Our robots load small machined parts into vices and nests where there is little depth for a hand.
We need a thin two-jaw pneumatic parallel gripper whose fingers point straight out of its broad face.

1. Grip: 600 N closing, both jaws together, at 0.6 MPa and 10 mm in front of the jaw faces. At least 450 N opening, for parts held from inside. Parts weigh up to 3 kg.
2. Travel: at least 7 mm per jaw. The jaws must move together and centre the part, repeat within 0.02 mm, and open or close in 0.1 s.
3. Size: at most 110 mm along the jaws, 42 mm from mounting face to jaw faces, and 95 mm high. At most 900 g without fingers.
4. Air: 0.2 to 0.8 MPa from the cell's 5/2 valve, through M5 fittings at one end. The cell's check valves hold the pressure if the supply fails.
5. Robot adapters, back: four M5 at 72 x 32 mm, centred on the jaw line, and two 5 mm dowels 72 mm apart on that line. Some adapters need M4 screws put in from the front.
6. Robot adapters, top: two M6, 86 mm apart, and two 6 mm dowels, 22 mm apart, all 10 mm from the back.
7. Fingers: two M5 screws per jaw, 16 mm apart, with 8 h7 locating bushings seated 3 mm deep.
8. Sensing: room for two of our cylinder switches, which slide into T-grooves 6 mm wide, 3 mm high and 3.4 mm at the mouth.
9. Surroundings: 5 to 60 °C, chips and coolant mist. We want to connect purge air to the jaw guide, and to grease it without dismantling.
10. Volume and cost: 400 a year, at a works cost of 280 euros or less. The maker is a small machining shop with no budget for moulds or dies. One fitter assembles with hand tools.

# The design

**What 600 N asks of the air**

The grip at 0.6 MPa sizes the gripper; the strength cases follow at 0.8 MPa. There the jaws grip with 800 N, 400 N each. If a part sits fixed off centre, one jaw takes the whole thrust.

For the 3 kg part, fingers with a friction of 0.15 hold 600 x 0.15 = 90 N, three times its weight.

**Why the cylinder is oblong**

The jaws move across the broad face, so the cylinder goes below them and pushes up. Allowing for friction, worked out below, it needs about 1,000 N, or 1,670 mm² of piston. One round bore of that area is 46 mm across, wider than the whole gripper may be thick. Two round bores of 32.6 mm with 4.5 mm walls would just fit in 42 mm. They need two pistons, though, and nothing then makes the jaws move together.

One oblong bore of 75 x 24 mm gives 1,676 mm² inside a section 33 mm thick. A single piston carries both plungers, so the jaws are tied together. A standard X-ring, 50.47 x 2.62, goes round the piston with 2.6% stretch.

**Turning a push into a grip**

Bell cranks could turn the motion. With 12 mm arms at the jaws they would swing about 20° each way, and their pins would need slots to slide in. That adds pivots, pins and their play. Instead, each plunger carries one slanting tooth that runs in a groove in the back of its jaw. It has few pieces and broad flanks, but it costs force.

The piston rises 10 mm and each jaw moves 8.3 mm, so the tooth slants 39.7° from the plunger's axis.

- Thrust at 0.6 MPa is 1,676 x 0.6 = 1,006 N. Without friction the jaws would give 1,006 / 0.83 = 1,212 N.
- I allow 80 N of seal drag and a friction of 0.1 (5.7°) at tooth, bore and slot. That leaves 926 x cot(39.7° + 2 x 5.7°) = 747 N.
- The finger force acts 30.6 mm in front of the tooth and cocks the jaw in its slot. With 27 mm between the centres of pressure, the grip is 747 / (1 + 2 x 0.1 x 30.6 / 27), about 610 N.

This settles the travel. At 8.5 mm per jaw the same sum gives 594 N, too little. Opening, the two 11 mm plungers take 190 mm² from the piston, and about 530 N remains.

**Backing up the tooth**

At 0.8 MPa each tooth pushes its jaw with about 570 N and is pushed back as hard. A plunger standing free in the slot would bend, so its bore runs on up behind the jaws. The bore's centre lies 2 mm behind the slot's floor, so the wall still wraps 220° of the plunger. A blade 7.2 mm thick stays in that bore, and only the tooth reaches forward into the jaw. Taken on a band 2 x 16 mm, the side force presses the wall with 18 MPa.

With no friction to relieve it, the tooth's flank carries 670 / sin 39.7° = 1,050 N on some 16 mm², or 65 MPa, and twice that if one jaw takes everything. That calls for hard, greased steel. The plungers are 16MnCr5, turned, milled, case-hardened, ground and chromed. The jaws are 42CrMo4, milled, hardened, ground and nickel plated.

**Jaws straight in the aluminium**

Bought ball guides would waste less grip, but they add rails, carriages and ground seats to a 280 euro product. The cost aim decides for a T-slot cut in the body itself. The jaw's neck is 13.5 mm in a 13.58 mm slot and its foot 9.92 mm in 10 mm, before coating.

The jaw is 40.5 mm long to resist cocking. At 400 N the load on the slot's lips peaks at 6 x 400 x 30.6 / 40² = 46 N per mm. Over 4.8 mm of lip that is about 10 MPa, or 20 with the whole thrust on one jaw. An endurance run must show that grease reaches this hard-anodised face and that it lasts. The price is that a worn slot means a new body.

**One block, milled**

With no money for dies and 400 a year, the body is milled from a sawn block of 6061-T6 on six sides. It is hard anodised and the cylinder polished. An extrusion would give only the bore or only the slot, as they run at right angles.

The thinnest cylinder wall under pressure is 3.5 mm, at the bore's mouth. As a strip simply supported over 51 mm, it sees 0.75 x 0.8 x 51² / 3.5² = 127 MPa at 0.8 MPa. The alloy yields at about 240 MPa.

The rear cover and the piston are milled from 6061-T6. A rib through the piston's middle lands on the cover below and on the cylinder's ceiling above. It keeps the rim 0.5 mm off the ceiling, so air reaches the face all round the rib. Opening at 0.8 MPa, the rib lands with 1,486 x 0.8 = 1,189 N. Counting only the cover's 5.5 mm plate between its bolts, that makes 134 MPa.

**Air, grease and switches**

The closing, opening and purge ports are M5 threads in the right end. Passages of 2.5 mm fill the cylinder in 0.1 s at 34 m/s. Three plugged M3 ports in the back repeat the connections.

Purge air passes the right plunger above its seal and rises into the room between the jaws. A stainless plate, laser cut, covers the slot there.

One grease nipple sits in a notch in the top. It feeds a groove in the slot's floor that reaches the wedge grooves when the jaws are shut. An adapter on the top covers this nipple, so a second one feeds the same groove from a pocket in the back, 12 mm wide and 10.5 mm deep. Grease holes in the jaws would need plugs set in thread adhesive, which would have to come out at every greasing.

Two magnets in the piston work the switches, which slide into a rail on the front. There is no cable inside.

Seals are bought nitrile rings, squeezed 10 to 13% where they slide. Screws, sealing washers, magnets, plugs and the nipples are also standard.

**Putting it together**

1. Plug the air drillings and fold the rod rings into their grooves.
2. With the cylinder upward, push in a plunger until its foot is flush with the body. Slide its jaw into the slot, then push the plunger on. Its 45° nose moves the jaw outward, finds the groove and draws the jaw home. Do the same on the other side.
3. Lower the piston, with its magnets and ring, over the plungers' feet. Flats on the feet turn the teeth square. Tighten the bolts while the bores hold the plungers' spacing.
4. Fit the rear cover, centre cover and nipples. Grease, run and leak-test.

For new seals, the rear cover comes off, and piston and plungers draw out as one set.

**Check against the brief**

- Closing grip, 600 N: to be tested. I work out 610 N, but at a friction of 0.11 it falls to about 570 N. The right grease matters. If the test falls short, teeth and grooves must slant less: 7.5 mm per jaw gives about 630 N even at 0.11.
- Opening grip, 450 N: to be tested; about 530 N by the same sum.
- Payload, 3 kg: met at 0.6 MPa, with finger friction of 0.15 or more: 90 N against 29 N of weight. From inside it is 80 N; three times the weight takes 0.7 MPa. At 0.2 MPa the grip is only about 170 N, which holds 25 N with such fingers: too little. So two adjustable pressure switches with tees must come in the box, one for each working line, to go between the cell's check valves and the gripper. They aren't in the parts list yet. The robot's program must let it lift only when the switch of the line that grips reports the pressure the part's weight needs: 0.6 MPa for 3 kg (0.7 from inside), 0.5 for 2 kg, 0.3 for 1 kg.
- Travel, 7 mm: met, 8.3 mm per jaw, moving together.
- Centring, repeat within 0.02 mm and 0.1 s: to be tested.
- Size, 110 x 42 x 95 mm: met, 98.6 x 37.2 x 83 mm with the jaws open, without air fittings.
- Mass, 900 g: met, 815 g.
- Air, 0.2 to 0.8 MPa: under steady load cylinder wall and cover stay below yield, at 127 and 134 of 240 MPa. Their fatigue and the blow of the landing rib are still to be worked out. The plungers, their feet and the slot's lips, when one jaw takes all the thrust, and smooth running at 0.2 MPa are to be tested.
- Adapters, fingers, fittings and switch grooves: met. Back: M5 at 72 x 32 mm, open 4.2 mm for M4, dowels 72 mm apart. Top: M6 at 86 mm, dowels at 22 mm, 10 mm from the back. Jaws: M5 at 16 mm, 8 mm seats 3 mm deep. Three M5 ports, one for purge. Grooves 6 x 3 mm, mouth 3.4 mm. Switching through the wall is to be tested.
- 5 to 60 °C: within nitrile's range; seal drag when cold to be tested.
- Chips and mist: to be tested. The slot has no wipers and relies on the centre cover and purge air.
- Greasing: met, by the top nipple on a gripper bolted on by its back, and by the back nipple on one bolted on by its top. The notch and the pocket are both 12 mm wide and need a narrow nozzle.
- 280 euros: not costed; the maker's prices are needed before release. The slot in the body, the one-piece plungers and the standard seals serve it. The two pressure switches count towards it.
- No moulds or dies, hand tools: met; made pieces are machined or laser cut, and everything goes together by hand, with screws and adhesive.

The tooth doesn't lock, so the grip depends on the cell's check valves. One purge plug sits in the cylinder's ceiling and can be reached only with the piston out.

design.py (build123d, millimetres) builds the pieces and their assembly, and ends with product, the parts list, where each made piece names the folder of its shop programs. Its other words: bodies: what moves as one, the first standing still; joins: how the copies of a body hold; joints: a tree, each at 0 in the pose drawn; stops: copies that meet at the end of a range; loops: pins that close a linkage; order: each copy with the way it comes from, and how far; show: about six seconds of the product at work; along: threaded on before the wire is fixed; yearly: how many are made in a year; spec: the ratings, loads, sizes and flows of such a product; aside: pushed off its place meanwhile; drives: what moves each axis; tools: tool points with their payload.

FILE: design.py
"""An oblong piston lifts two plungers. The slanting tooth of each runs in a groove in the back of a
master jaw and draws that jaw inward along the body's T-slot."""

from math import atan2, cos, degrees, pi, radians, sin, sqrt, tan
from typing import NamedTuple

from build123d import *


class Drilling(NamedTuple):
    """A drilled hole; its first `length` is tapped (with a pitch) or reamed (without) to `size`."""

    drill: float
    deep: float
    size: float = 0
    length: float = 0
    pitch: float = 0
    mouth: float = 0  # diameter of the 90 degree countersink


DRILL_POINT = 140
SIDES = (1, -1)
EDGE = 0.5  # chamfer on the body
FINE_EDGE = 0.3  # chamfer on the other pieces and on seats
BROKEN_EDGE = 0.2  # on the switch rail and the rear cover
LEAD_ANGLE = 30  # lead-ins of the cylinder, which its seals pass
ANODISE_ROOM, NICKEL_ROOM = 0.03, 0.01  # an H7 hole is cut so much larger, and its coat brings it to size

# Body. Its back is y = 0; heights count from the underside of the rear cover.
LENGTH, HEIGHT, OVERALL = 98, 83, 37.2
BAND_THICK, BAND_HIGH = 36, 42
BAND_CHAMFER, END_CHAMFER = 2, 1
BAND_Z = HEIGHT - BAND_HIGH
JAW_Z = HEIGHT - BAND_HIGH / 2
BARREL_THICK, BARREL_FRONT = 33, 87
BASE_LONG, BASE_THICK = 94, 5.5

# Motion
JAW_STROKE = 8.3
STROKE = 10
WEDGE = degrees(atan2(JAW_STROKE, STROKE))

# T-slot
PLAY = 0.08  # of the flat sliding fits before coating; the coats leave 0.035 or more
PAD_WIDE, FOOT_WIDE = 13.5, 20
SLOT_FLOOR, SLOT_DEEP = 15, 10
SLOT_Y = -SLOT_FLOOR - SLOT_DEEP / 2
SLOT_NECK, SLOT_WIDE = PAD_WIDE + PLAY, FOOT_WIDE + 0.5

# Cylinder
AXIS_Y = -BARREL_THICK / 2
BORE_LONG, BORE_WIDE, CEILING_Z = 75, 24, 32
BORE_STRAIGHT = BORE_LONG - BORE_WIDE
MOUTH_WIDE, MOUTH_Z, BORE_LEAD = 26, 13, 0.8
ROD_D, ROD_X = 11, 22
ROD_BACK = 2  # behind the slot's floor: the bore wraps 220 degrees of the blade and backs the wedge's side force
ROD_Y = ROD_BACK - SLOT_FLOOR
ROD_BORE = Drilling(10.8, 47, ROD_D + ANODISE_ROOM, 46, mouth=12)
ROD_BORES = [(s * ROD_X, ROD_Y, CEILING_Z) for s in SIDES]

PISTON_CORD, PISTON_GLAND, PISTON_GROOVE = 2.62, 2.35, 3.2  # X-ring AS568-136
ROD_CORD, ROD_GLAND, ROD_GROOVE = 1.78, 1.55, 2.4  # X-ring AS568-013
BASE_CORD, BASE_GLAND, BASE_GROOVE = 2, 1.55, 2.6  # O-ring S55
ROD_SEAL_Z, BASE_SEAL_Z = 35, 8

# Rail for two T-groove cylinder switches, and the pocket from which they slide in
RAIL_WIDE, RAIL_TOP = 21.8, 35
SWITCH_X, SWITCH_MOUTH, SWITCH_WIDE, SWITCH_HIGH = 5.1, 3.4, 6, 3
POCKET_LONG, POCKET_WIDE, POCKET_DEEP = 30.5, 8, 0.5
POCKET_Y, POCKET_Z = POCKET_DEEP - BARREL_THICK, RAIL_TOP + POCKET_WIDE / 2

# Centre cover and its seat
COVER_WIDE, COVER_HIGH, COVER_THICK, COVER_CORNER = 21.8, 36, 1.2, 1
COVER_PITCH, COVER_HOLE, COVER_SINK = (14, 27), 3.7, 5.3
SEAT_WIDE, SEAT_Y = 22.5, -35
COVER_SPOTS = [(s * COVER_PITCH[0] / 2, t * COVER_PITCH[1] / 2) for s in SIDES for t in (s, -s)]
COVER_TAP = Drilling(2.05, 7.5, 2.5, 6, 0.45, 3.2)
COVER_TAPS = [(x, SEAT_Y, JAW_Z + z) for x, z in COVER_SPOTS]

# Fixing by the back: M5 from behind, or ISO 4762 M4 screws from the front
FIX_PITCH, FIX_SINK, FIX_SINK_DEEP = (72, 32), 8, 7.5
FIX_TAP = Drilling(4.2, 30, 5, 10, 0.8, 5.6)
FIX_TAPS = [(s * FIX_PITCH[0] / 2, 0, JAW_Z + t * FIX_PITCH[1] / 2) for s in SIDES for t in (s, -s)]
BACK_PIN = Drilling(4.8, 7, 5 + ANODISE_ROOM, 6, mouth=5.6)  # for ISO 2338 dowels
BACK_PINS = [(s * FIX_PITCH[0] / 2, 0, JAW_Z) for s in SIDES]

# Fixing by the top: M6, and ISO 2338 dowels of 6
TOP_Y, TOP_TAP_X, TOP_PIN_X = -10, 43, 11
TOP_TAP = Drilling(5, 15, 6, 12, 1, 6.7)
TOP_TAPS = [(s * TOP_TAP_X, TOP_Y, HEIGHT) for s in SIDES]
TOP_PIN = Drilling(5.8, 9, 6 + ANODISE_ROOM, 8, mouth=6.7)
TOP_PINS = [(s * TOP_PIN_X, TOP_Y, HEIGHT) for s in SIDES]

# Holes for the brackets of proximity switches
BRACKET_X, BRACKET_Z = 39, 37
BRACKET_TAP = Drilling(3.3, 8, 4, 6, 0.7, 4.5)
BRACKET_TAPS = [(s * BRACKET_X, -BARREL_THICK, BRACKET_Z) for s in SIDES]

# Air: three ports for M5 fittings in the right end
CLOSE_Z, OPEN_Z, PURGE_Y, PURGE_Z, CROSS_X = 11.5, 34.5, -6, 40, 11
PORT = Drilling(4.2, 7, 5, 5.5, 0.8, 6.2)
PORTS = [(LENGTH / 2, AXIS_Y, z) for z in (CLOSE_Z, OPEN_Z)]
PURGE_PORT = PORT._replace(deep=LENGTH / 2 - CROSS_X)
PURGE_PORT_AT = (LENGTH / 2, PURGE_Y, PURGE_Z)
CROSS_HOLE = Drilling(3.3, 25.5, 4, 6, 0.7, 4.4)
CROSS_HOLE_AT = (CROSS_X, POCKET_Y, PURGE_Z)

# Air passages, and the plugged M3 ports in the back
WELL_X, BACK_PURGE_X = 34, 28
PASSAGE = Drilling(2.5, LENGTH / 2 - WELL_X)
WELL, WELL_AT = Drilling(5, 4.5), (WELL_X, AXIS_Y, CEILING_Z)
BACK_PORT = Drilling(2.5, 10, 3, 4, 0.5, 3.4)
BACK_PORTS = [
    (BACK_PORT, (WELL_X, 0, CLOSE_Z)),
    (BACK_PORT._replace(deep=-AXIS_Y), (WELL_X, 0, OPEN_Z)),
    (BACK_PORT._replace(deep=-PURGE_Y), (BACK_PURGE_X, 0, PURGE_Z)),
]
RISER, RISER_AT = Drilling(5, 20, 6, 7.7, 1, 6.4), (CROSS_X, SLOT_Y, CEILING_Z)
CHANNEL_D, CHANNEL_WIDE, CHANNEL_DROP = 19, 6, 2  # leads the purge air to the room between the jaws
# The purge gallery passes the right plunger above its seal, through a relief in the unloaded back of the bore
BYPASS_D, BYPASS_HIGH, BYPASS_AT = 10.5, 4, (ROD_X, ROD_Y + 1, PURGE_Z)

# Grease
NOTCH_WIDE, NIPPLE_Y = 12, -8
NOTCH_DEEP = 10.5
NIPPLE_TAP = Drilling(5.2, 16.5, 6, 5.5, 0.75, 6.4)  # for a JIS B 1575 nipple, M6 x 0.75
NIPPLE_AT = (0, NIPPLE_Y, HEIGHT - NOTCH_DEEP)
# A second nipple, sunk in the back, serves when an adapter covers the top.
# Its pocket leaves 1.2 of wall to the first one's well and to the left rod bore
BACK_NIPPLE_X = -9.8
BACK_NIPPLE_TAP, BACK_NIPPLE_AT = NIPPLE_TAP._replace(deep=6), (BACK_NIPPLE_X, -NOTCH_DEEP, JAW_Z)
# A groove in the slot's floor feeds the wedge grooves of the shut jaws, and ends short of the rod bores
GREASE_LONG, GREASE_WIDE, GREASE_DEEP, GREASE_Z = 29, 5, 2.5, JAW_Z - 4
GREASE_HOLE, GREASE_HOLE_AT = Drilling(3.3, SLOT_FLOOR + NIPPLE_Y), (0, -SLOT_FLOOR, GREASE_Z)

# Rear cover. Its origin lies under the middle of the cylinder.
BASE_BACK, BASE_CORNER = 0.5, 1.5
BASE_RELIEF = 1.3  # under the switch rail: its depth, and the radius of its ends
SPIGOT_WIDE, SPIGOT_TOP = MOUTH_WIDE - 0.1, 10.5
DISH_WIDE, DISH_Z = 20, 7.5
BASE_PITCH, BASE_HOLE, BASE_SINK, BASE_SINK_DEEP = (82, 21), 4.5, 8, 3.1
BASE_SPOTS = [(s * BASE_PITCH[0] / 2, t * BASE_PITCH[1] / 2) for s in SIDES for t in (s, -s)]
BASE_TAP = Drilling(3.3, 11.5, 4, 9, 0.7, 4.5)
BASE_TAPS = [(x, AXIS_Y + y, BASE_THICK) for x, y in BASE_SPOTS]

# Piston; heights count from its lower rib. The plungers guide it, and its rim stays clear of the bore
PISTON_WIDE, PISTON_HIGH = BORE_WIDE - 0.4, CEILING_Z - STROKE - DISH_Z
RIM_LOW, RIM_TOP, PISTON_SEAL_Z, RIB_LONG, RIB_WIDE = 5, 14, 8.7, 22, 6
SOCKETS = [(x, y - AXIS_Y) for x, y, _ in ROD_BORES]
BOLT_HOLE, BOLT_SINK, BOLT_SINK_DEEP = 6.4, 11.2, 0.7  # the seat centres the sealing washer's lip round the hole
COLLAR_D, COLLAR_FLATS, COLLAR_HIGH = 18, 12, 2.8  # the plunger's foot
# A socket's sides clock the collar by its flats; its end play lets the plunger take the pitch of the rod bores
SOCKET_LONG, SOCKET_WIDE, SOCKET_DEEP, SOCKET_CORNER = COLLAR_D + 0.15, COLLAR_FLATS + PLAY, 2.5, 2
MAGNET_D, MAGNET_HIGH, MAGNET_Y = 5, 4, -6.2
MAGNET_POCKET, MAGNET_DEEP = MAGNET_D + 0.1, MAGNET_HIGH + 0.2

# Plunger; heights count from its foot
PLUNGER_Z = DISH_Z + RIM_TOP - SOCKET_DEEP
PLUNGER_D = ROD_D - 0.06  # as ground; chromed, it has 0.045 of play in the coated bore
RUNOUT_DEEP, RUNOUT_LONG, RUNOUT_RADIUS = 0.2, 1.5, 0.6  # grinding relief above the collar
CENTRE_D = 2  # centre hole in the tip
GROOVE_WIDE, GROOVE_DEEP, GROOVE_LAND, ROOT_RADIUS = 6, 5.5, 0.5, 0.5
TOOTH_WIDE, TOOTH_ROOT = GROOVE_WIDE - PLAY, 0.25 - ROD_BACK
TOOTH_Z = JAW_Z - STROKE / 2 - PLUNGER_Z  # where the tooth's middle crosses the axis
HEEL_Z, PLUNGER_LONG = TOOTH_Z - 8, TOOTH_Z + 10
NOSE_Z, GROOVE_LEAD = TOOTH_Z + 5, 1  # the tooth's nose and the groove's lip meet at 45 degrees and lead each other in
CREST_D = 10.4  # the tooth passes through the seated rod ring, 10.5 inside, without touching it
SHANK_LONG = JAW_Z - FOOT_WIDE / 2 - STROKE - PLUNGER_Z - 0.5
LEAD_DEEP, LEAD_LONG = 0.4, 1.5  # cones that ease the tip and the shoulder through the rod seal

# Master jaw. Its origin is the middle of the back edge of its inner end.
JAW_LONG = 40.5
JAW_X, JAW_Y = 0.5 + JAW_STROKE, -SLOT_FLOOR - PLAY / 2
JAW_HIGH, FOOT_THICK = OVERALL + JAW_Y, SLOT_DEEP - PLAY
PAD_LONG, PAD_STEP = 29.5, 2.4
UNDERCUT_WIDE, UNDERCUT_DEEP = 1, 0.4
FINGER_END, FINGER_PITCH = 6.5, 16
BUSH_D, BUSH_DEEP = 8 + NICKEL_ROOM, 3  # H7 seats for the fingers' 8 h7 positioning bushings
FINGER_TAP = Drilling(4.2, 9.5, 5, 10 - BUSH_DEEP, 0.8, 5.4)
FINGER_TAPS = [(JAW_LONG - FINGER_END - k * FINGER_PITCH, BUSH_DEEP - JAW_HIGH, 0) for k in (0, 1)]
GROOVE_X = ROD_X - JAW_X + JAW_STROKE / 2  # where the wedge groove crosses the jaw line

# Bought parts
COVER_SCREW = dict(d=2.5, length=6, head=5, rim=0.2)
BASE_BOLT = dict(d=4, length=10, head=7, high=2.8, key=2.5)
PLUNGER_BOLT = dict(d=6, length=16, head=10, high=4, key=4)
PLUNGER_TAP = Drilling(5, 14, 6, 11, 1, 6.6)
WASHER_BORE, WASHER_D, WASHER_THICK = 6.7, 11, 1
NIPPLE_THREAD, NIPPLE_HEX, NIPPLE_HEX_HIGH, NIPPLE_HIGH = 4, 7, 3, 9.5
NIPPLE_NECK, NIPPLE_HEAD, NIPPLE_TIP, NIPPLE_BALL = 4.8, 6.6, 5, 2.4
PLUG_SUNK, CROSS_PLUG_SUNK = 0.2, 0.7

# Outlines of the cylinder section, whose left end lies flush with the rear cover, and of that cover
BASE_CHAMFER = (BASE_LONG - BARREL_FRONT) / 2
BARREL_CHAMFER = (LENGTH - BARREL_FRONT) / 2
BARREL_OUTLINE = [
    (EDGE - BASE_LONG / 2, 0),
    (-BASE_LONG / 2, -EDGE),
    (-BASE_LONG / 2, BASE_CHAMFER - BARREL_THICK),
    (-BARREL_FRONT / 2, -BARREL_THICK),
    (BARREL_FRONT / 2, -BARREL_THICK),
    (LENGTH / 2, BARREL_CHAMFER - BARREL_THICK),
    (LENGTH / 2, -EDGE),
    (LENGTH / 2 - EDGE, 0),
]
BASE_HALF = [
    (BARREL_FRONT / 2, AXIS_Y),
    (BASE_LONG / 2, AXIS_Y + BASE_CHAMFER),
    (BASE_LONG / 2, -AXIS_Y - BASE_BACK - BASE_CORNER),
    (BASE_LONG / 2 - BASE_CORNER, -AXIS_Y - BASE_BACK),
]
BASE_OUTLINE = BASE_HALF + [(-x, y) for x, y in reversed(BASE_HALF)]

# The way each face looks
RIGHT, LEFT, BACK, FRONT, UP, DOWN = (1, 0, 0), (-1, 0, 0), (0, 1, 0), (0, -1, 0), (0, 0, 1), (0, 0, -1)


def on_face(at, looks, sunk=0):
    """A place on a face, or sunk below it, with z out of the face."""
    return Plane(at, z_dir=looks).offset(-sunk).location


def front_plane(y):
    """A plane at y that looks to the front; its sketch axes are x and z."""
    return Plane.XZ.offset(-y)


def drill(hole, places, looks):
    """Cuts a Drilling at each of the places into the part that is being built."""
    r, wide = hole.drill / 2, (hole.size or hole.drill) / 2
    rim = max(hole.mouth / 2, wide)
    point = r / tan(radians(DRILL_POINT / 2))
    corners = [(0, 0), (rim, 0), (wide, wide - rim)]
    if hole.size:
        corners += [(wide, -hole.length), (r, -hole.length)]
    corners += [(r, -hole.deep), (0, -hole.deep - point)]
    with BuildPart(mode=Mode.PRIVATE) as tool:
        with BuildSketch(Plane.XZ):
            Polygon(*dict.fromkeys(corners), align=None)
        revolve(axis=Axis.Z)
    with Locations(*[on_face(at, looks) for at in places]):
        add(tool.part, mode=Mode.SUBTRACT)


def counterbore(d, deep, places, looks, edge=FINE_EDGE):
    """Cuts a flat-bottomed seat with a chamfered mouth at each of the places."""
    hanging = (Align.CENTER, Align.CENTER, Align.MAX)
    with Locations(*[on_face(at, looks) for at in places]):
        Cylinder(d / 2, deep, align=hanging, mode=Mode.SUBTRACT)
        Cone(d / 2, d / 2 + edge, edge, align=hanging, mode=Mode.SUBTRACT)


def oblong(wide, z, y=0):
    """A round-ended outline at height z, parallel to the cylinder's bore."""
    with BuildSketch(Plane((0, y, z)), mode=Mode.PRIVATE) as outline:
        SlotCenterToCenter(BORE_STRAIGHT, wide)
    return outline.sketch


def slot_outline(grow=0):
    """The T-slot's section as (y, z), open to the front."""
    lip, floor = -SLOT_FLOOR - SLOT_DEEP - grow, -SLOT_FLOOR + grow
    neck, wide = SLOT_NECK / 2 + grow, SLOT_WIDE / 2 + grow
    half = [(floor, wide), (lip, wide), (lip, neck), (-OVERALL - 2, neck)]
    return [(y, JAW_Z + z) for y, z in half] + [(y, JAW_Z - z) for y, z in reversed(half)]


def make_body():
    with BuildPart() as body:
        # Guide band: its plan, trimmed by its end view and its front view
        with BuildSketch(Plane.XY.offset(BAND_Z)) as plan:
            Rectangle(LENGTH, BAND_THICK, align=(Align.CENTER, Align.MAX))
            chamfer(plan.vertices().group_by(Axis.Y)[0], END_CHAMFER)
            chamfer(plan.vertices().group_by(Axis.Y)[-1], EDGE)
        extrude(amount=BAND_HIGH)
        with BuildSketch(Plane.YZ) as end_view:
            with Locations((-BAND_THICK / 2, JAW_Z)):
                Rectangle(BAND_THICK, BAND_HIGH)
            chamfer(end_view.vertices().group_by(Axis.X)[0], BAND_CHAMFER)
            chamfer(end_view.vertices().group_by(Axis.X)[-1].sort_by(Axis.Y)[-1], EDGE)
        extrude(amount=LENGTH, both=True, mode=Mode.INTERSECT)
        with BuildSketch(Plane.XZ) as front_view:
            Rectangle(LENGTH, HEIGHT, align=(Align.CENTER, Align.MIN))
            chamfer(front_view.vertices().group_by(Axis.Y)[-1], END_CHAMFER)
        extrude(amount=OVERALL, both=True, mode=Mode.INTERSECT)

        # Cylinder section
        with BuildSketch(Plane.XY.offset(BASE_THICK)):
            Polygon(*BARREL_OUTLINE, align=None)
        extrude(amount=BAND_Z - BASE_THICK)

        # Switch rail with two T-grooves, and the pocket above it
        with BuildSketch(Plane((0, -BARREL_THICK, BASE_THICK))):
            forward = (Align.CENTER, Align.MAX)
            Rectangle(RAIL_WIDE, OVERALL - BARREL_THICK, align=forward)
            with GridLocations(2 * SWITCH_X, 0, 2, 1):
                Rectangle(SWITCH_WIDE, SWITCH_HIGH, align=forward, mode=Mode.SUBTRACT)
                Rectangle(SWITCH_MOUTH, OVERALL - BARREL_THICK, align=forward, mode=Mode.SUBTRACT)
        extrude(amount=RAIL_TOP - BASE_THICK)
        chamfer(body.edges().group_by(Axis.Y)[0], BROKEN_EDGE)
        with BuildSketch(front_plane(POCKET_Y)):
            with Locations((0, POCKET_Z)):
                SlotOverall(POCKET_LONG, POCKET_WIDE)
        extrude(amount=OVERALL + POCKET_Y, mode=Mode.SUBTRACT)

        # T-slot, chamfered along its lips and round both ends, and the centre cover's seat
        with BuildSketch(Plane.YZ):
            Polygon(*slot_outline(), align=None)
            with Locations((-BAND_THICK, JAW_Z), (-SLOT_FLOOR - SLOT_DEEP, JAW_Z)), GridLocations(0, SLOT_NECK, 1, 2):
                RegularPolygon(EDGE, 4)
        extrude(amount=LENGTH, both=True, mode=Mode.SUBTRACT)
        for side in SIDES:
            for grow in (0, EDGE):
                with BuildSketch(Plane.YZ.offset(side * (LENGTH / 2 - EDGE + grow))):
                    Polygon(*slot_outline(grow), align=None)
            loft(ruled=True, mode=Mode.SUBTRACT)
        with BuildSketch(front_plane(SEAT_Y)):
            with Locations((0, JAW_Z)):
                Rectangle(SEAT_WIDE, BAND_HIGH)
        extrude(amount=OVERALL + SEAT_Y, mode=Mode.SUBTRACT)

        # Cylinder: bore, wider mouth, and a lead-in to each
        slope = tan(radians(LEAD_ANGLE))
        for wide, start, end, lead in (
            (BORE_WIDE, MOUTH_Z, CEILING_Z, BORE_LEAD),
            (MOUTH_WIDE, BASE_THICK, MOUTH_Z, EDGE),
        ):
            extrude(oblong(wide, start, AXIS_Y), end - start, mode=Mode.SUBTRACT)
            extrude(oblong(wide + 2 * lead, start, AXIS_Y), lead / slope, taper=LEAD_ANGLE, mode=Mode.SUBTRACT)
        drill(BASE_TAP, BASE_TAPS, DOWN)

        # Rod bores with their seal grooves
        drill(ROD_BORE, ROD_BORES, DOWN)
        with Locations(*[(x, y, ROD_SEAL_Z) for x, y, _ in ROD_BORES]):
            Cylinder(ROD_D / 2 + ROD_GLAND, ROD_GROOVE, mode=Mode.SUBTRACT)

        # Fixing holes
        drill(FIX_TAP, FIX_TAPS, BACK)
        counterbore(FIX_SINK, FIX_SINK_DEEP, [(x, -BAND_THICK, z) for x, _, z in FIX_TAPS], FRONT)
        drill(BACK_PIN, BACK_PINS, BACK)
        drill(TOP_TAP, TOP_TAPS, UP)
        drill(TOP_PIN, TOP_PINS, UP)
        drill(COVER_TAP, COVER_TAPS, FRONT)
        drill(BRACKET_TAP, BRACKET_TAPS, FRONT)

        # Working air
        drill(PORT, PORTS, RIGHT)
        drill(PASSAGE, PORTS, RIGHT)
        drill(WELL, [WELL_AT], DOWN)
        for port, at in BACK_PORTS:
            drill(port, [at], BACK)

        # Purge air: gallery, relief, cross drilling, riser and channel
        drill(PURGE_PORT, [PURGE_PORT_AT], RIGHT)
        with Locations(BYPASS_AT):
            Cylinder(BYPASS_D / 2, BYPASS_HIGH, mode=Mode.SUBTRACT)
        drill(CROSS_HOLE, [CROSS_HOLE_AT], FRONT)
        drill(RISER, [RISER_AT], DOWN)
        with BuildSketch(front_plane(SLOT_Y)):
            with Locations((CROSS_X / 2, JAW_Z - CHANNEL_DROP)):
                SlotCenterToCenter(CROSS_X, CHANNEL_D)
        extrude(amount=CHANNEL_WIDE / 2, both=True, mode=Mode.SUBTRACT)

        # Grease: the nipple's notch with its chamfer, the well, and the way to the wedges
        for deep, grow, taper in ((NOTCH_DEEP, 0, 0), (FINE_EDGE, FINE_EDGE, 45)):
            with BuildSketch(Plane((0, 0, HEIGHT), x_dir=RIGHT, z_dir=DOWN)):
                SlotCenterToCenter(-2 * NIPPLE_Y, NOTCH_WIDE + 2 * grow, rotation=90)
            extrude(amount=deep, taper=taper, mode=Mode.SUBTRACT)
        drill(NIPPLE_TAP, [NIPPLE_AT], UP)
        counterbore(NOTCH_WIDE, NOTCH_DEEP, [(BACK_NIPPLE_X, 0, JAW_Z)], BACK)
        drill(BACK_NIPPLE_TAP, [BACK_NIPPLE_AT], BACK)
        drill(GREASE_HOLE, [GREASE_HOLE_AT], FRONT)
        with BuildSketch(front_plane(-SLOT_FLOOR)):
            with Locations((0, GREASE_Z)):
                SlotOverall(GREASE_LONG, GREASE_WIDE)
        extrude(amount=-GREASE_DEEP, mode=Mode.SUBTRACT)
    return body.part


def make_rear_cover():
    with BuildPart() as cover:
        with BuildSketch():
            Polygon(*BASE_OUTLINE, align=None)
            with Locations((0, AXIS_Y)):
                SlotOverall(RAIL_WIDE, 2 * BASE_RELIEF, mode=Mode.SUBTRACT)
        extrude(amount=BASE_THICK)
        chamfer(cover.edges().group_by(Axis.Z)[0], BROKEN_EDGE)
        # Spigot with its lead-in, O-ring groove and dish
        extrude(oblong(SPIGOT_WIDE, BASE_THICK), SPIGOT_TOP - BASE_THICK)
        chamfer(cover.edges().group_by(Axis.Z)[-1], FINE_EDGE)
        low = BASE_SEAL_Z - BASE_GROOVE / 2
        groove = oblong(MOUTH_WIDE, low) - oblong(MOUTH_WIDE - 2 * BASE_GLAND, low)
        extrude(groove, BASE_GROOVE, mode=Mode.SUBTRACT)
        extrude(oblong(DISH_WIDE, DISH_Z), SPIGOT_TOP - DISH_Z, mode=Mode.SUBTRACT)
        # Holes for DIN 7984 M4 bolts
        with Locations(*BASE_SPOTS):
            Hole(BASE_HOLE / 2)
        counterbore(BASE_SINK, BASE_SINK_DEEP, [(x, y, 0) for x, y in BASE_SPOTS], DOWN)
    return cover.part


def make_piston():
    with BuildPart() as piston:
        extrude(oblong(PISTON_WIDE, RIM_LOW), RIM_TOP - RIM_LOW)
        chamfer(piston.edges().filter_by(Plane.XY), FINE_EDGE)
        low = PISTON_SEAL_Z - PISTON_GROOVE / 2
        groove = oblong(BORE_WIDE, low) - oblong(BORE_WIDE - 2 * PISTON_GLAND, low)
        extrude(groove, PISTON_GROOVE, mode=Mode.SUBTRACT)
        # The rib ends the stroke both ways, leaves the air room on both faces, and is the grip for fitting
        with BuildSketch():
            SlotOverall(RIB_LONG, RIB_WIDE)
        extrude(amount=PISTON_HIGH)
        # Sockets for the plungers' collars, each with its lead-in
        for deep, grow, taper in ((SOCKET_DEEP, 0, 0), (FINE_EDGE, FINE_EDGE, 45)):
            with BuildSketch(Plane.XY.offset(RIM_TOP)):
                with Locations(*SOCKETS):
                    RectangleRounded(SOCKET_LONG + 2 * grow, SOCKET_WIDE + 2 * grow, SOCKET_CORNER + grow)
            extrude(amount=-deep, taper=taper, mode=Mode.SUBTRACT)
        with Locations(*SOCKETS):
            Hole(BOLT_HOLE / 2)
        counterbore(BOLT_SINK, BOLT_SINK_DEEP, [(x, y, RIM_LOW) for x, y in SOCKETS], DOWN)
        counterbore(MAGNET_POCKET, MAGNET_DEEP, [(s * SWITCH_X, MAGNET_Y, RIM_TOP) for s in SIDES], UP)
    return piston.part


def plunger_profile(stock=0):
    """The turned outline as (radius, height), from the foot to the tip; stock is left on the ground lands."""
    r, collar, more = PLUNGER_D / 2, COLLAR_D / 2, stock * LEAD_LONG / LEAD_DEEP
    return [
        (collar - FINE_EDGE, 0),
        (collar, FINE_EDGE),
        (collar, COLLAR_HIGH - FINE_EDGE),
        (collar - FINE_EDGE, COLLAR_HIGH),
        (r - RUNOUT_DEEP, COLLAR_HIGH),
        (r - RUNOUT_DEEP, COLLAR_HIGH + RUNOUT_LONG / 2),
        (r + stock, COLLAR_HIGH + RUNOUT_LONG + more),
        (r + stock, SHANK_LONG - LEAD_LONG - more),
        (r - LEAD_DEEP, SHANK_LONG),
        (r + stock, SHANK_LONG + LEAD_LONG + more),
        (r + stock, PLUNGER_LONG - LEAD_LONG - more),
        (r - LEAD_DEEP, PLUNGER_LONG),
    ]


def tooth_outline(stock=0):
    """The tooth as (x, z): up its outer flank, over its nose and down its inner flank; stock is left on the flanks."""
    slope, half = tan(radians(WEDGE)), TOOTH_WIDE / 2 / cos(radians(WEDGE))
    nose = (1 + slope) * (NOSE_Z - TOOTH_Z) - half  # height of the nose's face over the tooth's middle
    half += stock / cos(radians(WEDGE))
    heel = HEEL_Z - TOOTH_Z
    corners = [(half, heel), (half, (nose - half) / (1 + slope)), (-half, (nose + half) / (1 + slope)), (-half, heel)]
    return [(x + slope * z, TOOTH_Z + z) for x, z in corners]


def make_right_plunger():
    # Above the shank the front is cut away, all but the slanting tooth
    with BuildPart(mode=Mode.PRIVATE) as scoop:
        with BuildSketch(front_plane(TOOTH_ROOT)) as room:
            with Locations((0, SHANK_LONG)):
                Rectangle(3 * ROD_D, PLUNGER_LONG, align=(Align.CENTER, Align.MIN))
            Polygon(*tooth_outline(), align=None, mode=Mode.SUBTRACT)
            fillet(room.vertices().group_by(Axis.Y)[-2], ROOT_RADIUS)
        extrude(amount=ROD_D)
        fillet(scoop.edges().group_by(Axis.Y)[-1], ROOT_RADIUS)
    with BuildPart() as plunger:
        with BuildSketch(Plane.XZ) as half:
            Polygon((0, 0), *plunger_profile(), (CENTRE_D / 2, PLUNGER_LONG), (0, PLUNGER_LONG - CENTRE_D / 2), align=None)
            fillet(half.vertices().sort_by_distance((PLUNGER_D / 2, COLLAR_HIGH, 0))[0], RUNOUT_RADIUS)
        revolve(axis=Axis.Z)
        add(scoop.part, mode=Mode.SUBTRACT)
        # Crest of the tooth
        with BuildSketch(Plane.XY.offset(SHANK_LONG + LEAD_LONG)):
            with Locations((0, TOOTH_ROOT)):
                Rectangle(ROD_D, ROD_D, align=(Align.CENTER, Align.MAX))
            Circle(CREST_D / 2, mode=Mode.SUBTRACT)
        extrude(amount=PLUNGER_LONG - SHANK_LONG, mode=Mode.SUBTRACT)
        # Flats on the collar, each with its lead-in
        with BuildSketch(Plane.YZ) as end_view:
            Rectangle(COLLAR_FLATS, PLUNGER_LONG, align=(Align.CENTER, Align.MIN))
            chamfer(end_view.vertices().group_by(Axis.Y)[0], FINE_EDGE)
        extrude(amount=COLLAR_D, both=True, mode=Mode.INTERSECT)
        drill(PLUNGER_TAP, [(0, 0, 0)], DOWN)
    return plunger.part


def make_left_plunger():
    with BuildPart() as plunger:
        mirror(make_right_plunger(), Plane.YZ)
    return plunger.part


def groove_flank(side):
    """The outer (1) or inner (-1) flank of the wedge groove as (x, z).

    The outer one's sharp end is cut back at 45 degrees as the lead-in, the inner one's to a narrow land.
    """
    slope, middle = tan(radians(WEDGE)), GROOVE_WIDE / 2 / cos(radians(WEDGE))
    end, beyond = (GROOVE_LEAD if side > 0 else GROOVE_LAND) - FOOT_WIDE / 2, FOOT_WIDE / 2 + 1
    lip, flare = middle + slope * end, beyond + end if side > 0 else 0
    flank = [(lip + flare, -beyond), (lip, end), (middle + slope * beyond, beyond)]
    return [(GROOVE_X + side * x, side * z) for x, z in flank]


def make_right_jaw():
    # The wedge groove, with round roots and room for grease beyond the tooth
    with BuildPart(mode=Mode.PRIVATE) as groove:
        with BuildSketch(Plane.XZ):
            Polygon(*groove_flank(1), *groove_flank(-1), align=None)
        extrude(amount=GROOVE_DEEP)
        fillet(groove.edges().group_by(Axis.Y)[0].filter_by(Axis.X, reverse=True), ROOT_RADIUS)
    with BuildPart() as jaw:
        with BuildSketch(Plane.YZ):
            Rectangle(FOOT_THICK, FOOT_WIDE, align=(Align.MAX, Align.CENTER))
            Rectangle(JAW_HIGH, PAD_WIDE, align=(Align.MAX, Align.CENTER))
        extrude(amount=JAW_LONG)
        # The tail is lower than the pad and runs under the centre cover
        with BuildSketch(front_plane(PAD_STEP - JAW_HIGH)):
            Rectangle(JAW_LONG - PAD_LONG, FOOT_WIDE, align=(Align.MIN, Align.CENTER))
        extrude(amount=PAD_STEP, mode=Mode.SUBTRACT)
        fillet(jaw.edges().filter_by(Axis.Z).group_by(Axis.X)[1].sort_by(Axis.Y)[-1], ROOT_RADIUS)
        add(groove.part, mode=Mode.SUBTRACT)
        # Chamfers round the pad, the back and the outer end, and along the flanges
        flanges = jaw.edges().filter_by(Axis.X).filter_by_position(Axis.Y, -SLOT_DEEP, PLAY - FOOT_THICK).sort_by(Axis.Z)
        pad, end = jaw.faces().sort_by(Axis.Y)[0], jaw.faces().sort_by(Axis.X)[-1]
        back = jaw.edges().group_by(Axis.Y)[-1]
        chamfer({*pad.edges(), *end.edges(), *back, flanges[0], flanges[-1]}, FINE_EDGE)
        # Grinding reliefs at the neck's roots
        with BuildSketch(Plane.YZ):
            with Locations((-FOOT_THICK - UNDERCUT_WIDE / 2, 0)), GridLocations(0, PAD_WIDE, 1, 2):
                Rectangle(UNDERCUT_WIDE, 2 * UNDERCUT_DEEP)
        extrude(amount=JAW_LONG, mode=Mode.SUBTRACT)
        # Finger holes
        counterbore(BUSH_D, BUSH_DEEP, [(x, -JAW_HIGH, z) for x, _, z in FINGER_TAPS], FRONT)
        drill(FINGER_TAP, FINGER_TAPS, FRONT)
    return jaw.part


def make_left_jaw():
    with BuildPart() as jaw:
        mirror(make_right_jaw(), Plane.YZ)
    return jaw.part


def make_centre_cover():
    with BuildPart() as cover:
        with BuildSketch() as blank:
            Rectangle(COVER_WIDE, COVER_HIGH)
            chamfer(blank.vertices(), COVER_CORNER)
        extrude(amount=COVER_THICK)
        with Locations(*[(x, y, COVER_THICK) for x, y in COVER_SPOTS]):
            CounterSinkHole(COVER_HOLE / 2, COVER_SINK / 2, counter_sink_angle=90)
    return cover.part


def x_section(cord, plane):
    """The four-lobed section of an X-ring, unsqueezed."""
    lobe = 0.2 * cord
    with BuildSketch(plane, mode=Mode.PRIVATE) as section:
        Rectangle(cord - lobe, cord - lobe)
        with GridLocations(cord - 2 * lobe, cord - 2 * lobe, 2, 2):
            Circle(lobe)
    return section.sketch


def oblong_ring(section, wide):
    """A ring stretched into an oblong groove; wide is measured across its centre line."""
    with BuildPart() as ring:
        sweep(section, oblong(wide, 0).wire())
    return ring.part


def make_piston_seal():
    wide = BORE_WIDE - PISTON_GLAND
    start = Plane((BORE_STRAIGHT / 2, wide / 2, 0), x_dir=BACK, z_dir=RIGHT)
    return oblong_ring(x_section(PISTON_CORD, start), wide)


def make_cover_seal():
    wide = MOUTH_WIDE - BASE_GLAND
    with BuildSketch(Plane((BORE_STRAIGHT / 2, wide / 2, 0), x_dir=BACK, z_dir=RIGHT)) as section:
        Circle(BASE_CORD / 2)
    return oblong_ring(section.sketch, wide)


def make_rod_seal():
    with BuildPart() as ring:
        revolve(x_section(ROD_CORD, Plane.XZ.shift_origin(((ROD_D + ROD_GLAND) / 2, 0, 0))), Axis.Z)
    return ring.part


def shank(d, length):
    """Adds a threaded shank with a chamfered tip, from z = 0 down."""
    tip = d / 10
    with BuildSketch(Plane.XZ, mode=Mode.PRIVATE) as half:
        Polygon((0, 0), (0, -length), (d / 2 - tip, -length), (d / 2, tip - length), (d / 2, 0), align=None)
    revolve(half.sketch, Axis.Z)


def hexagon(across, z):
    with BuildSketch(Plane.XY.offset(z), mode=Mode.PRIVATE) as outline:
        RegularPolygon(across / 2, 6, major_radius=False)
    return outline.sketch


def make_bolt(d, length, head, high, key):
    """DIN 7984 low-head socket screw."""
    with BuildPart() as bolt:
        Cylinder(head / 2, high, align=(Align.CENTER, Align.CENTER, Align.MIN))
        chamfer(bolt.edges().sort_by(Axis.Z)[-1], d / 10)
        shank(d, length)
        extrude(hexagon(key, high), -0.75 * high, mode=Mode.SUBTRACT)
    return bolt.part


def make_plug(d, length):
    """ISO 4026 set screw."""
    with BuildPart() as plug:
        shank(d, length)
        extrude(hexagon(d / 2, 0), -0.4 * length, mode=Mode.SUBTRACT)
    return plug.part


def make_cover_screw(d, length, head, rim):
    """JIS B 1111 countersunk screw with a cross recess; z = 0 is the top of its cone."""
    with BuildPart() as screw:
        shank(d, length - rim)
        Cone(d / 2, head / 2, (head - d) / 2, align=(Align.CENTER, Align.CENTER, Align.MAX))
        Cylinder(head / 2, rim, align=(Align.CENTER, Align.CENTER, Align.MIN))
        for plane in (Plane.XZ, Plane.YZ):
            with BuildSketch(plane):
                with Locations((0, rim)):
                    Trapezoid(0.55 * head, 0.55 * d, 55, rotation=180, align=(Align.CENTER, Align.MIN))
            extrude(amount=d / 8, both=True, mode=Mode.SUBTRACT)
    return screw.part


def make_sealing_washer():
    with BuildPart() as washer:
        with BuildSketch():
            Circle(WASHER_D / 2)
            Circle(WASHER_BORE / 2, mode=Mode.SUBTRACT)
        extrude(amount=WASHER_THICK)
    return washer.part


def make_magnet():
    with BuildPart() as magnet:
        Cylinder(MAGNET_D / 2, MAGNET_HIGH, align=(Align.CENTER, Align.CENTER, Align.MIN))
    return magnet.part


def make_grease_nipple():
    """JIS B 1575 straight nipple with its check ball; z = 0 is its seat."""
    with BuildPart() as nipple:
        shank(NIPPLE_TAP.size, NIPPLE_THREAD)
        extrude(hexagon(NIPPLE_HEX, 0), NIPPLE_HEX_HIGH)
        with BuildSketch(Plane.XZ) as half:
            neck, head, tip = NIPPLE_NECK / 2, NIPPLE_HEAD / 2, NIPPLE_TIP / 2
            Polygon(
                (0, 0), (neck, 0), (neck, NIPPLE_HIGH - 4.5), (head, NIPPLE_HIGH - 3.5),
                (head, NIPPLE_HIGH - 2.5), (tip, NIPPLE_HIGH), (0, NIPPLE_HIGH), align=None,
            )
            fillet(half.vertices().group_by(Axis.X)[-1], 1)
            fillet(half.vertices().group_by(Axis.Y)[-1].sort_by(Axis.X)[-1], EDGE)
        revolve(axis=Axis.Z)
        with Locations((0, 0, NIPPLE_HIGH - NIPPLE_BALL / 3)):
            Sphere(NIPPLE_BALL / 2)
    return nipple.part


if __name__ == "__main__":
    rod_seal, washer, magnet = make_rod_seal(), make_sealing_washer(), make_magnet()
    base_bolt, plunger_bolt = make_bolt(**BASE_BOLT), make_bolt(**PLUNGER_BOLT)
    cover_screw, nipple = make_cover_screw(**COVER_SCREW), make_grease_nipple()
    port_plug, small_plug = make_plug(3, 3), make_plug(4, 4)
    washer_z = DISH_Z + RIM_LOW + BOLT_SINK_DEEP - WASHER_THICK
    magnet_z = DISH_Z + RIM_TOP - MAGNET_DEEP
    screw_sunk = (COVER_SINK - COVER_SCREW["head"]) / 2 - COVER_THICK
    assembly = Compound(children=[
        Location() * make_body(),  # Body-1
        Location((JAW_X, JAW_Y, JAW_Z)) * make_right_jaw(),  # Right jaw-1
        Location((-JAW_X, JAW_Y, JAW_Z)) * make_left_jaw(),  # Left jaw-1
        Location((0, AXIS_Y, DISH_Z)) * make_piston(),  # Piston-1
        Location((ROD_X, ROD_Y, PLUNGER_Z)) * make_right_plunger(),  # Right plunger-1
        Location((-ROD_X, ROD_Y, PLUNGER_Z)) * make_left_plunger(),  # Left plunger-1
        Location((0, AXIS_Y, 0)) * make_rear_cover(),  # Rear cover-1
        Location((0, SEAT_Y, JAW_Z), (90, 0, 0)) * make_centre_cover(),  # Centre cover-1
        Location((0, AXIS_Y, DISH_Z + PISTON_SEAL_Z)) * make_piston_seal(),  # Piston seal-1
        Location((0, AXIS_Y, BASE_SEAL_Z)) * make_cover_seal(),  # Cover seal-1
        *[Location((s * ROD_X, ROD_Y, ROD_SEAL_Z)) * rod_seal for s in SIDES],  # Rod seal
        *[Location((s * ROD_X, ROD_Y, washer_z)) * washer for s in SIDES],  # Sealing washer
        *[on_face((s * ROD_X, ROD_Y, washer_z), DOWN) * plunger_bolt for s in SIDES],  # Plunger bolt
        *[Location((s * SWITCH_X, AXIS_Y + MAGNET_Y, magnet_z)) * magnet for s in SIDES],  # Magnet
        *[on_face((x, y, BASE_SINK_DEEP), DOWN) * base_bolt for x, y, _ in BASE_TAPS],  # Rear cover bolt
        *[Location(at, (90, 0, 0)) * Pos(Z=-screw_sunk) * cover_screw for at in COVER_TAPS],  # Cover screw
        *[on_face(at, BACK, PLUG_SUNK) * port_plug for _, at in BACK_PORTS],  # Port plug
        on_face(CROSS_HOLE_AT, FRONT, CROSS_PLUG_SUNK) * small_plug,  # Cross plug-1
        on_face(RISER_AT, DOWN, PLUG_SUNK) * make_plug(6, 6),  # Riser plug-1
        *[on_face(at, looks) * nipple for at, looks in ((NIPPLE_AT, UP), (BACK_NIPPLE_AT, BACK))],  # Grease nipple
    ])


def copies(name, count):
    return [f"{name}-{k + 1}" for k in range(count)]


def male_thread(tap, start, end):
    return [{"male": True, "d": tap.size, "pitch": tap.pitch, "from": [0, 0, -start], "to": [0, 0, -end]}]


# Ratings. At 0.6 MPa the piston closes with 1005 N and opens with 890 N, and a cycle sweeps 31.6 cm3.
# With a friction of 0.1 and 80 N of seal drag, both jaws together grip with about 610 N closing and 535 N opening.
# At 0.8 MPa the wedge's flanks bear up to 65 MPa and the rear cover 80. A blade's side force, 570 N, presses
# about 20 MPa on a band of its bore 2 wide and 16 long, which ends 1 short of the slot's floor.
# If one jaw then takes the whole thrust, each collar carries 15 N m; the bolt's 6.4 kN keeps it seated, under 100 MPa.
# The rated grip holds three times the payload's weight with fingers whose friction is 0.15 or more.
RATED_MPA, TOP_MPA, GRIP_NEWTONS, GRIP_REACH, PAYLOAD_KG = 0.6, 0.8, 600, 10, 3
PISTON_AREA = BORE_STRAIGHT * BORE_WIDE + pi * BORE_WIDE**2 / 4
PLUNGER_WAITS = [0, 0, BASE_THICK - PLUNGER_Z]  # with its foot flush with the body, a plunger's tooth is clear of the slot
FINGER_X = JAW_X + JAW_LONG - FINGER_END - FINGER_PITCH / 2
PISTON_SET = [
    "Piston-1", "Right plunger-1", "Left plunger-1", "Piston seal-1",
    *copies("Magnet", 2), *copies("Sealing washer", 2), *copies("Plunger bolt", 2),
]

product = {
    "name": "Two-jaw pneumatic parallel gripper",
    "yearly": 400,
    "pieces": {
        "Body": {"folder": "body", "material": "aluminium 6061-T6", "finish": "#0080c4 anodised aluminium"},
        "Rear cover": {"folder": "rear_cover", "material": "aluminium 6061-T6", "finish": "#dcdcdc anodised aluminium"},
        "Piston": {"folder": "piston", "material": "aluminium 6061-T6", "finish": "anodised aluminium"},
        "Right jaw": {"folder": "right_jaw", "material": "alloy steel 42CrMo4", "finish": "#9b978f matt nickel"},
        "Left jaw": {"folder": "left_jaw", "material": "alloy steel 42CrMo4", "finish": "#9b978f matt nickel"},
        "Right plunger": {"folder": "right_plunger", "material": "case-hardening steel 16MnCr5", "finish": "chrome"},
        "Left plunger": {"folder": "left_plunger", "material": "case-hardening steel 16MnCr5", "finish": "chrome"},
        "Centre cover": {"folder": "centre_cover", "material": "stainless steel 304", "finish": "stainless steel"},
        "Piston seal": {"bought": "X-ring AS568-136, NBR 70", "material": "rubber NBR", "finish": "black rubber", "grams": 1.2},
        "Rod seal": {"bought": "X-ring AS568-013, NBR 70", "material": "rubber NBR", "finish": "black rubber", "grams": 0.13},
        "Cover seal": {"bought": "O-ring S55, NBR 70", "material": "rubber NBR", "finish": "black rubber", "grams": 0.7},
        "Sealing washer": {"bought": "bonded sealing washer M6, 6.7 x 11 x 1, steel with NBR lip", "material": "steel", "finish": "zinc steel", "grams": 0.4},
        "Plunger bolt": {
            "bought": "DIN 7984 low-head socket screw M6x16", "material": "steel", "finish": "blackened steel", "grams": 5,
            "threads": male_thread(PLUNGER_TAP, 3, PLUNGER_BOLT["length"]),
        },
        "Rear cover bolt": {
            "bought": "DIN 7984 low-head socket screw M4x10", "material": "steel", "finish": "blackened steel", "grams": 1.5,
            "threads": male_thread(BASE_TAP, 0, BASE_BOLT["length"]),
        },
        "Cover screw": {
            "bought": "JIS B 1111 countersunk cross-recess screw M2.5x6", "material": "steel", "finish": "blackened steel", "grams": 0.3,
            "threads": male_thread(COVER_TAP, (COVER_SCREW["head"] - COVER_SCREW["d"]) / 2, COVER_SCREW["length"] - COVER_SCREW["rim"]),
        },
        "Grease nipple": {
            "bought": "JIS B 1575 grease nipple M6x0.75", "material": "brass", "finish": "brass", "grams": 2.5,
            "threads": male_thread(NIPPLE_TAP, 0, NIPPLE_THREAD),
        },
        "Magnet": {"bought": "MAGNET 5x4"},
        "Port plug": {"bought": "ISO4026 M3x3"},
        "Cross plug": {"bought": "ISO4026 M4x4", "finish": "stainless steel"},
        "Riser plug": {"bought": "ISO4026 M6x6"},
    },
    "bodies": {
        "body": ["Body-1"],
        "piston": PISTON_SET,
        "right jaw": ["Right jaw-1"],
        "left jaw": ["Left jaw-1"],
    },
    "joins": [
        *[[magnet, "Piston-1", "glue"] for magnet in copies("Magnet", 2)],
        # Anaerobic thread adhesive seals the air plugs, and locks the bolts that ride on the piston
        *[[plug, "Body-1", "glue"] for plug in (*copies("Port plug", 3), "Cross plug-1", "Riser plug-1")],
        ["Plunger bolt-1", "Right plunger-1", "glue"],
        ["Plunger bolt-2", "Left plunger-1", "glue"],
    ],
    "joints": [
        {"name": "piston", "type": "slide", "on": "body", "moves": "piston",
         "at": [0, AXIS_Y, DISH_Z + PISTON_SEAL_Z], "axis": UP, "range": [0, STROKE]},
        {"name": "right jaw", "type": "slide", "on": "body", "moves": "right jaw",
         "at": [JAW_X + JAW_LONG / 2, SLOT_Y, JAW_Z], "axis": LEFT, "range": [0, JAW_STROKE]},
        {"name": "left jaw", "type": "slide", "on": "body", "moves": "left jaw",
         "at": [-JAW_X - JAW_LONG / 2, SLOT_Y, JAW_Z], "axis": RIGHT, "range": [0, JAW_STROKE]},
    ],
    "loops": [
        {"between": [jaw, "piston"], "type": "slot", "axis": BACK,
         "at": [s * ROD_X, (JAW_Y + ROD_Y - CREST_D / 2) / 2, PLUNGER_Z + TOOTH_Z],
         "along": [s * sin(radians(WEDGE)), 0, cos(radians(WEDGE))]}
        for s, jaw in zip(SIDES, ("right jaw", "left jaw"))
    ],
    "stops": [
        {"joint": "piston", "at": 0, "between": ["Piston-1", "Rear cover-1"]},
        {"joint": "piston", "at": STROKE, "between": ["Piston-1", "Body-1"]},
    ],
    # Supply: air at 0.2 to 0.8 MPa from the cell's 5/2 valve. The gripper holds nothing electric.
    # The forces are those of closing; opening gives 11% less
    "drives": [{"joint": "piston", "by": ["Body-1", "Piston-1"], "rated": int(RATED_MPA * PISTON_AREA),
                "peak": int(TOP_MPA * PISTON_AREA), "speed": 250, "brake": False}],
    "tools": [{"on": "Right jaw-1", "at": [FINGER_X, -OVERALL - GRIP_REACH, JAW_Z], "payload_kg": PAYLOAD_KG}],
    # The rod rings are folded into their grooves and the other two stretched on, not pushed straight
    "order": [
        {"put": ["Body-1"]},
        {"put": copies("Port plug", 3), "from": BACK, "travel": 10},
        {"put": ["Cross plug-1"], "from": FRONT, "travel": 15},
        {"put": ["Riser plug-1"], "from": DOWN, "travel": 40},
        {"put": copies("Rod seal", 2), "from": DOWN, "travel": 40},
        # The body stands with its cylinder up. Each plunger waits, held by its ring, while its jaw slides home.
        # Pushed on, its nose cams the free jaw 4 outward, enters the groove and draws the jaw home again.
        # It finds a jaw that stands anywhere from flush to 7 out; a plunger of the wrong hand doesn't go home.
        {"put": ["Right plunger-1"], "from": DOWN, "travel": 65},
        {"put": ["Right jaw-1"], "from": RIGHT, "travel": 45, "aside": {"Right plunger-1": PLUNGER_WAITS}},
        {"put": ["Left plunger-1"], "from": DOWN, "travel": 65},
        {"put": ["Left jaw-1"], "from": LEFT, "travel": 45, "aside": {"Left plunger-1": PLUNGER_WAITS}},
        {"group": "piston", "steps": [
            {"put": ["Piston-1"]},
            {"put": copies("Magnet", 2), "from": UP, "travel": 10},
            {"put": ["Piston seal-1"], "from": UP, "travel": 15},
        ]},
        # The sockets turn both teeth square, and the rod bores set the plungers' pitch while the bolts are tightened
        {"put": ["@piston"], "from": DOWN, "travel": 90},
        {"put": copies("Sealing washer", 2), "from": DOWN, "travel": 105},
        {"put": copies("Plunger bolt", 2), "from": DOWN, "travel": 115},
        {"group": "rear cover", "steps": [{"put": ["Rear cover-1"]}, {"put": ["Cover seal-1"], "from": UP, "travel": 10}]},
        {"put": ["@rear cover"], "from": DOWN, "travel": 130},
        {"put": copies("Rear cover bolt", 4), "from": DOWN, "travel": 145},
        {"put": ["Centre cover-1"], "from": FRONT, "travel": 10},
        {"put": copies("Cover screw", 4), "from": FRONT, "travel": 12},
        {"put": ["Grease nipple-1"], "from": UP, "travel": 20},
        {"put": ["Grease nipple-2"], "from": BACK, "travel": 20},
    ],
    "show": [
        {"move": {"piston": STROKE}, "seconds": 1.5},
        {"move": {"piston": STROKE}, "seconds": 0.7},
        {"move": {"piston": 0}, "seconds": 1.5},
        {"move": {"piston": STROKE}, "seconds": 0.6},
        {"move": {"piston": STROKE}, "seconds": 0.7},
        {"move": {"piston": 0}, "seconds": 0.6},
    ],
    "spec": {
        "size": [2 * (JAW_X + JAW_LONG), OVERALL, HEIGHT],
        "grams": 815,
        "mates": [["Body-1", "M5"], ["Body-1", "M6"], ["Right jaw-1", "M5"], ["Left jaw-1", "M5"]],
        "work": [
            {"drive": "piston", "by": "fluid", "out": jaw, "travel": JAW_STROKE,
             "newtons": GRIP_NEWTONS / 2, "rated": int(RATED_MPA * PISTON_AREA / 2)}
            for jaw in ("right jaw", "left jaw")
        ],
        "loads": [
            {"in": "Body-1", "bar": 10 * TOP_MPA},
            *[{"on": jaw, "newtons": GRIP_NEWTONS / 2 * TOP_MPA / RATED_MPA, "way": [s, 0, 0],
               "at": [s * FINGER_X, -OVERALL - GRIP_REACH, JAW_Z]}
              for s, jaw in zip(SIDES, ("Right jaw-1", "Left jaw-1"))],
        ],
        "flows": [
            {"of": "air", "bar": 10 * RATED_MPA, "bore": 2,
             "in": [LENGTH / 2 - 2, AXIS_Y, CLOSE_Z], "out": [0, AXIS_Y - RIB_WIDE, DISH_Z + RIM_LOW / 2]},
            {"of": "air", "bar": 10 * RATED_MPA, "bore": 2,
             "in": [LENGTH / 2 - 2, AXIS_Y, OPEN_Z], "out": [0, AXIS_Y, CEILING_Z - STROKE / 2]},
        ],
    },
}
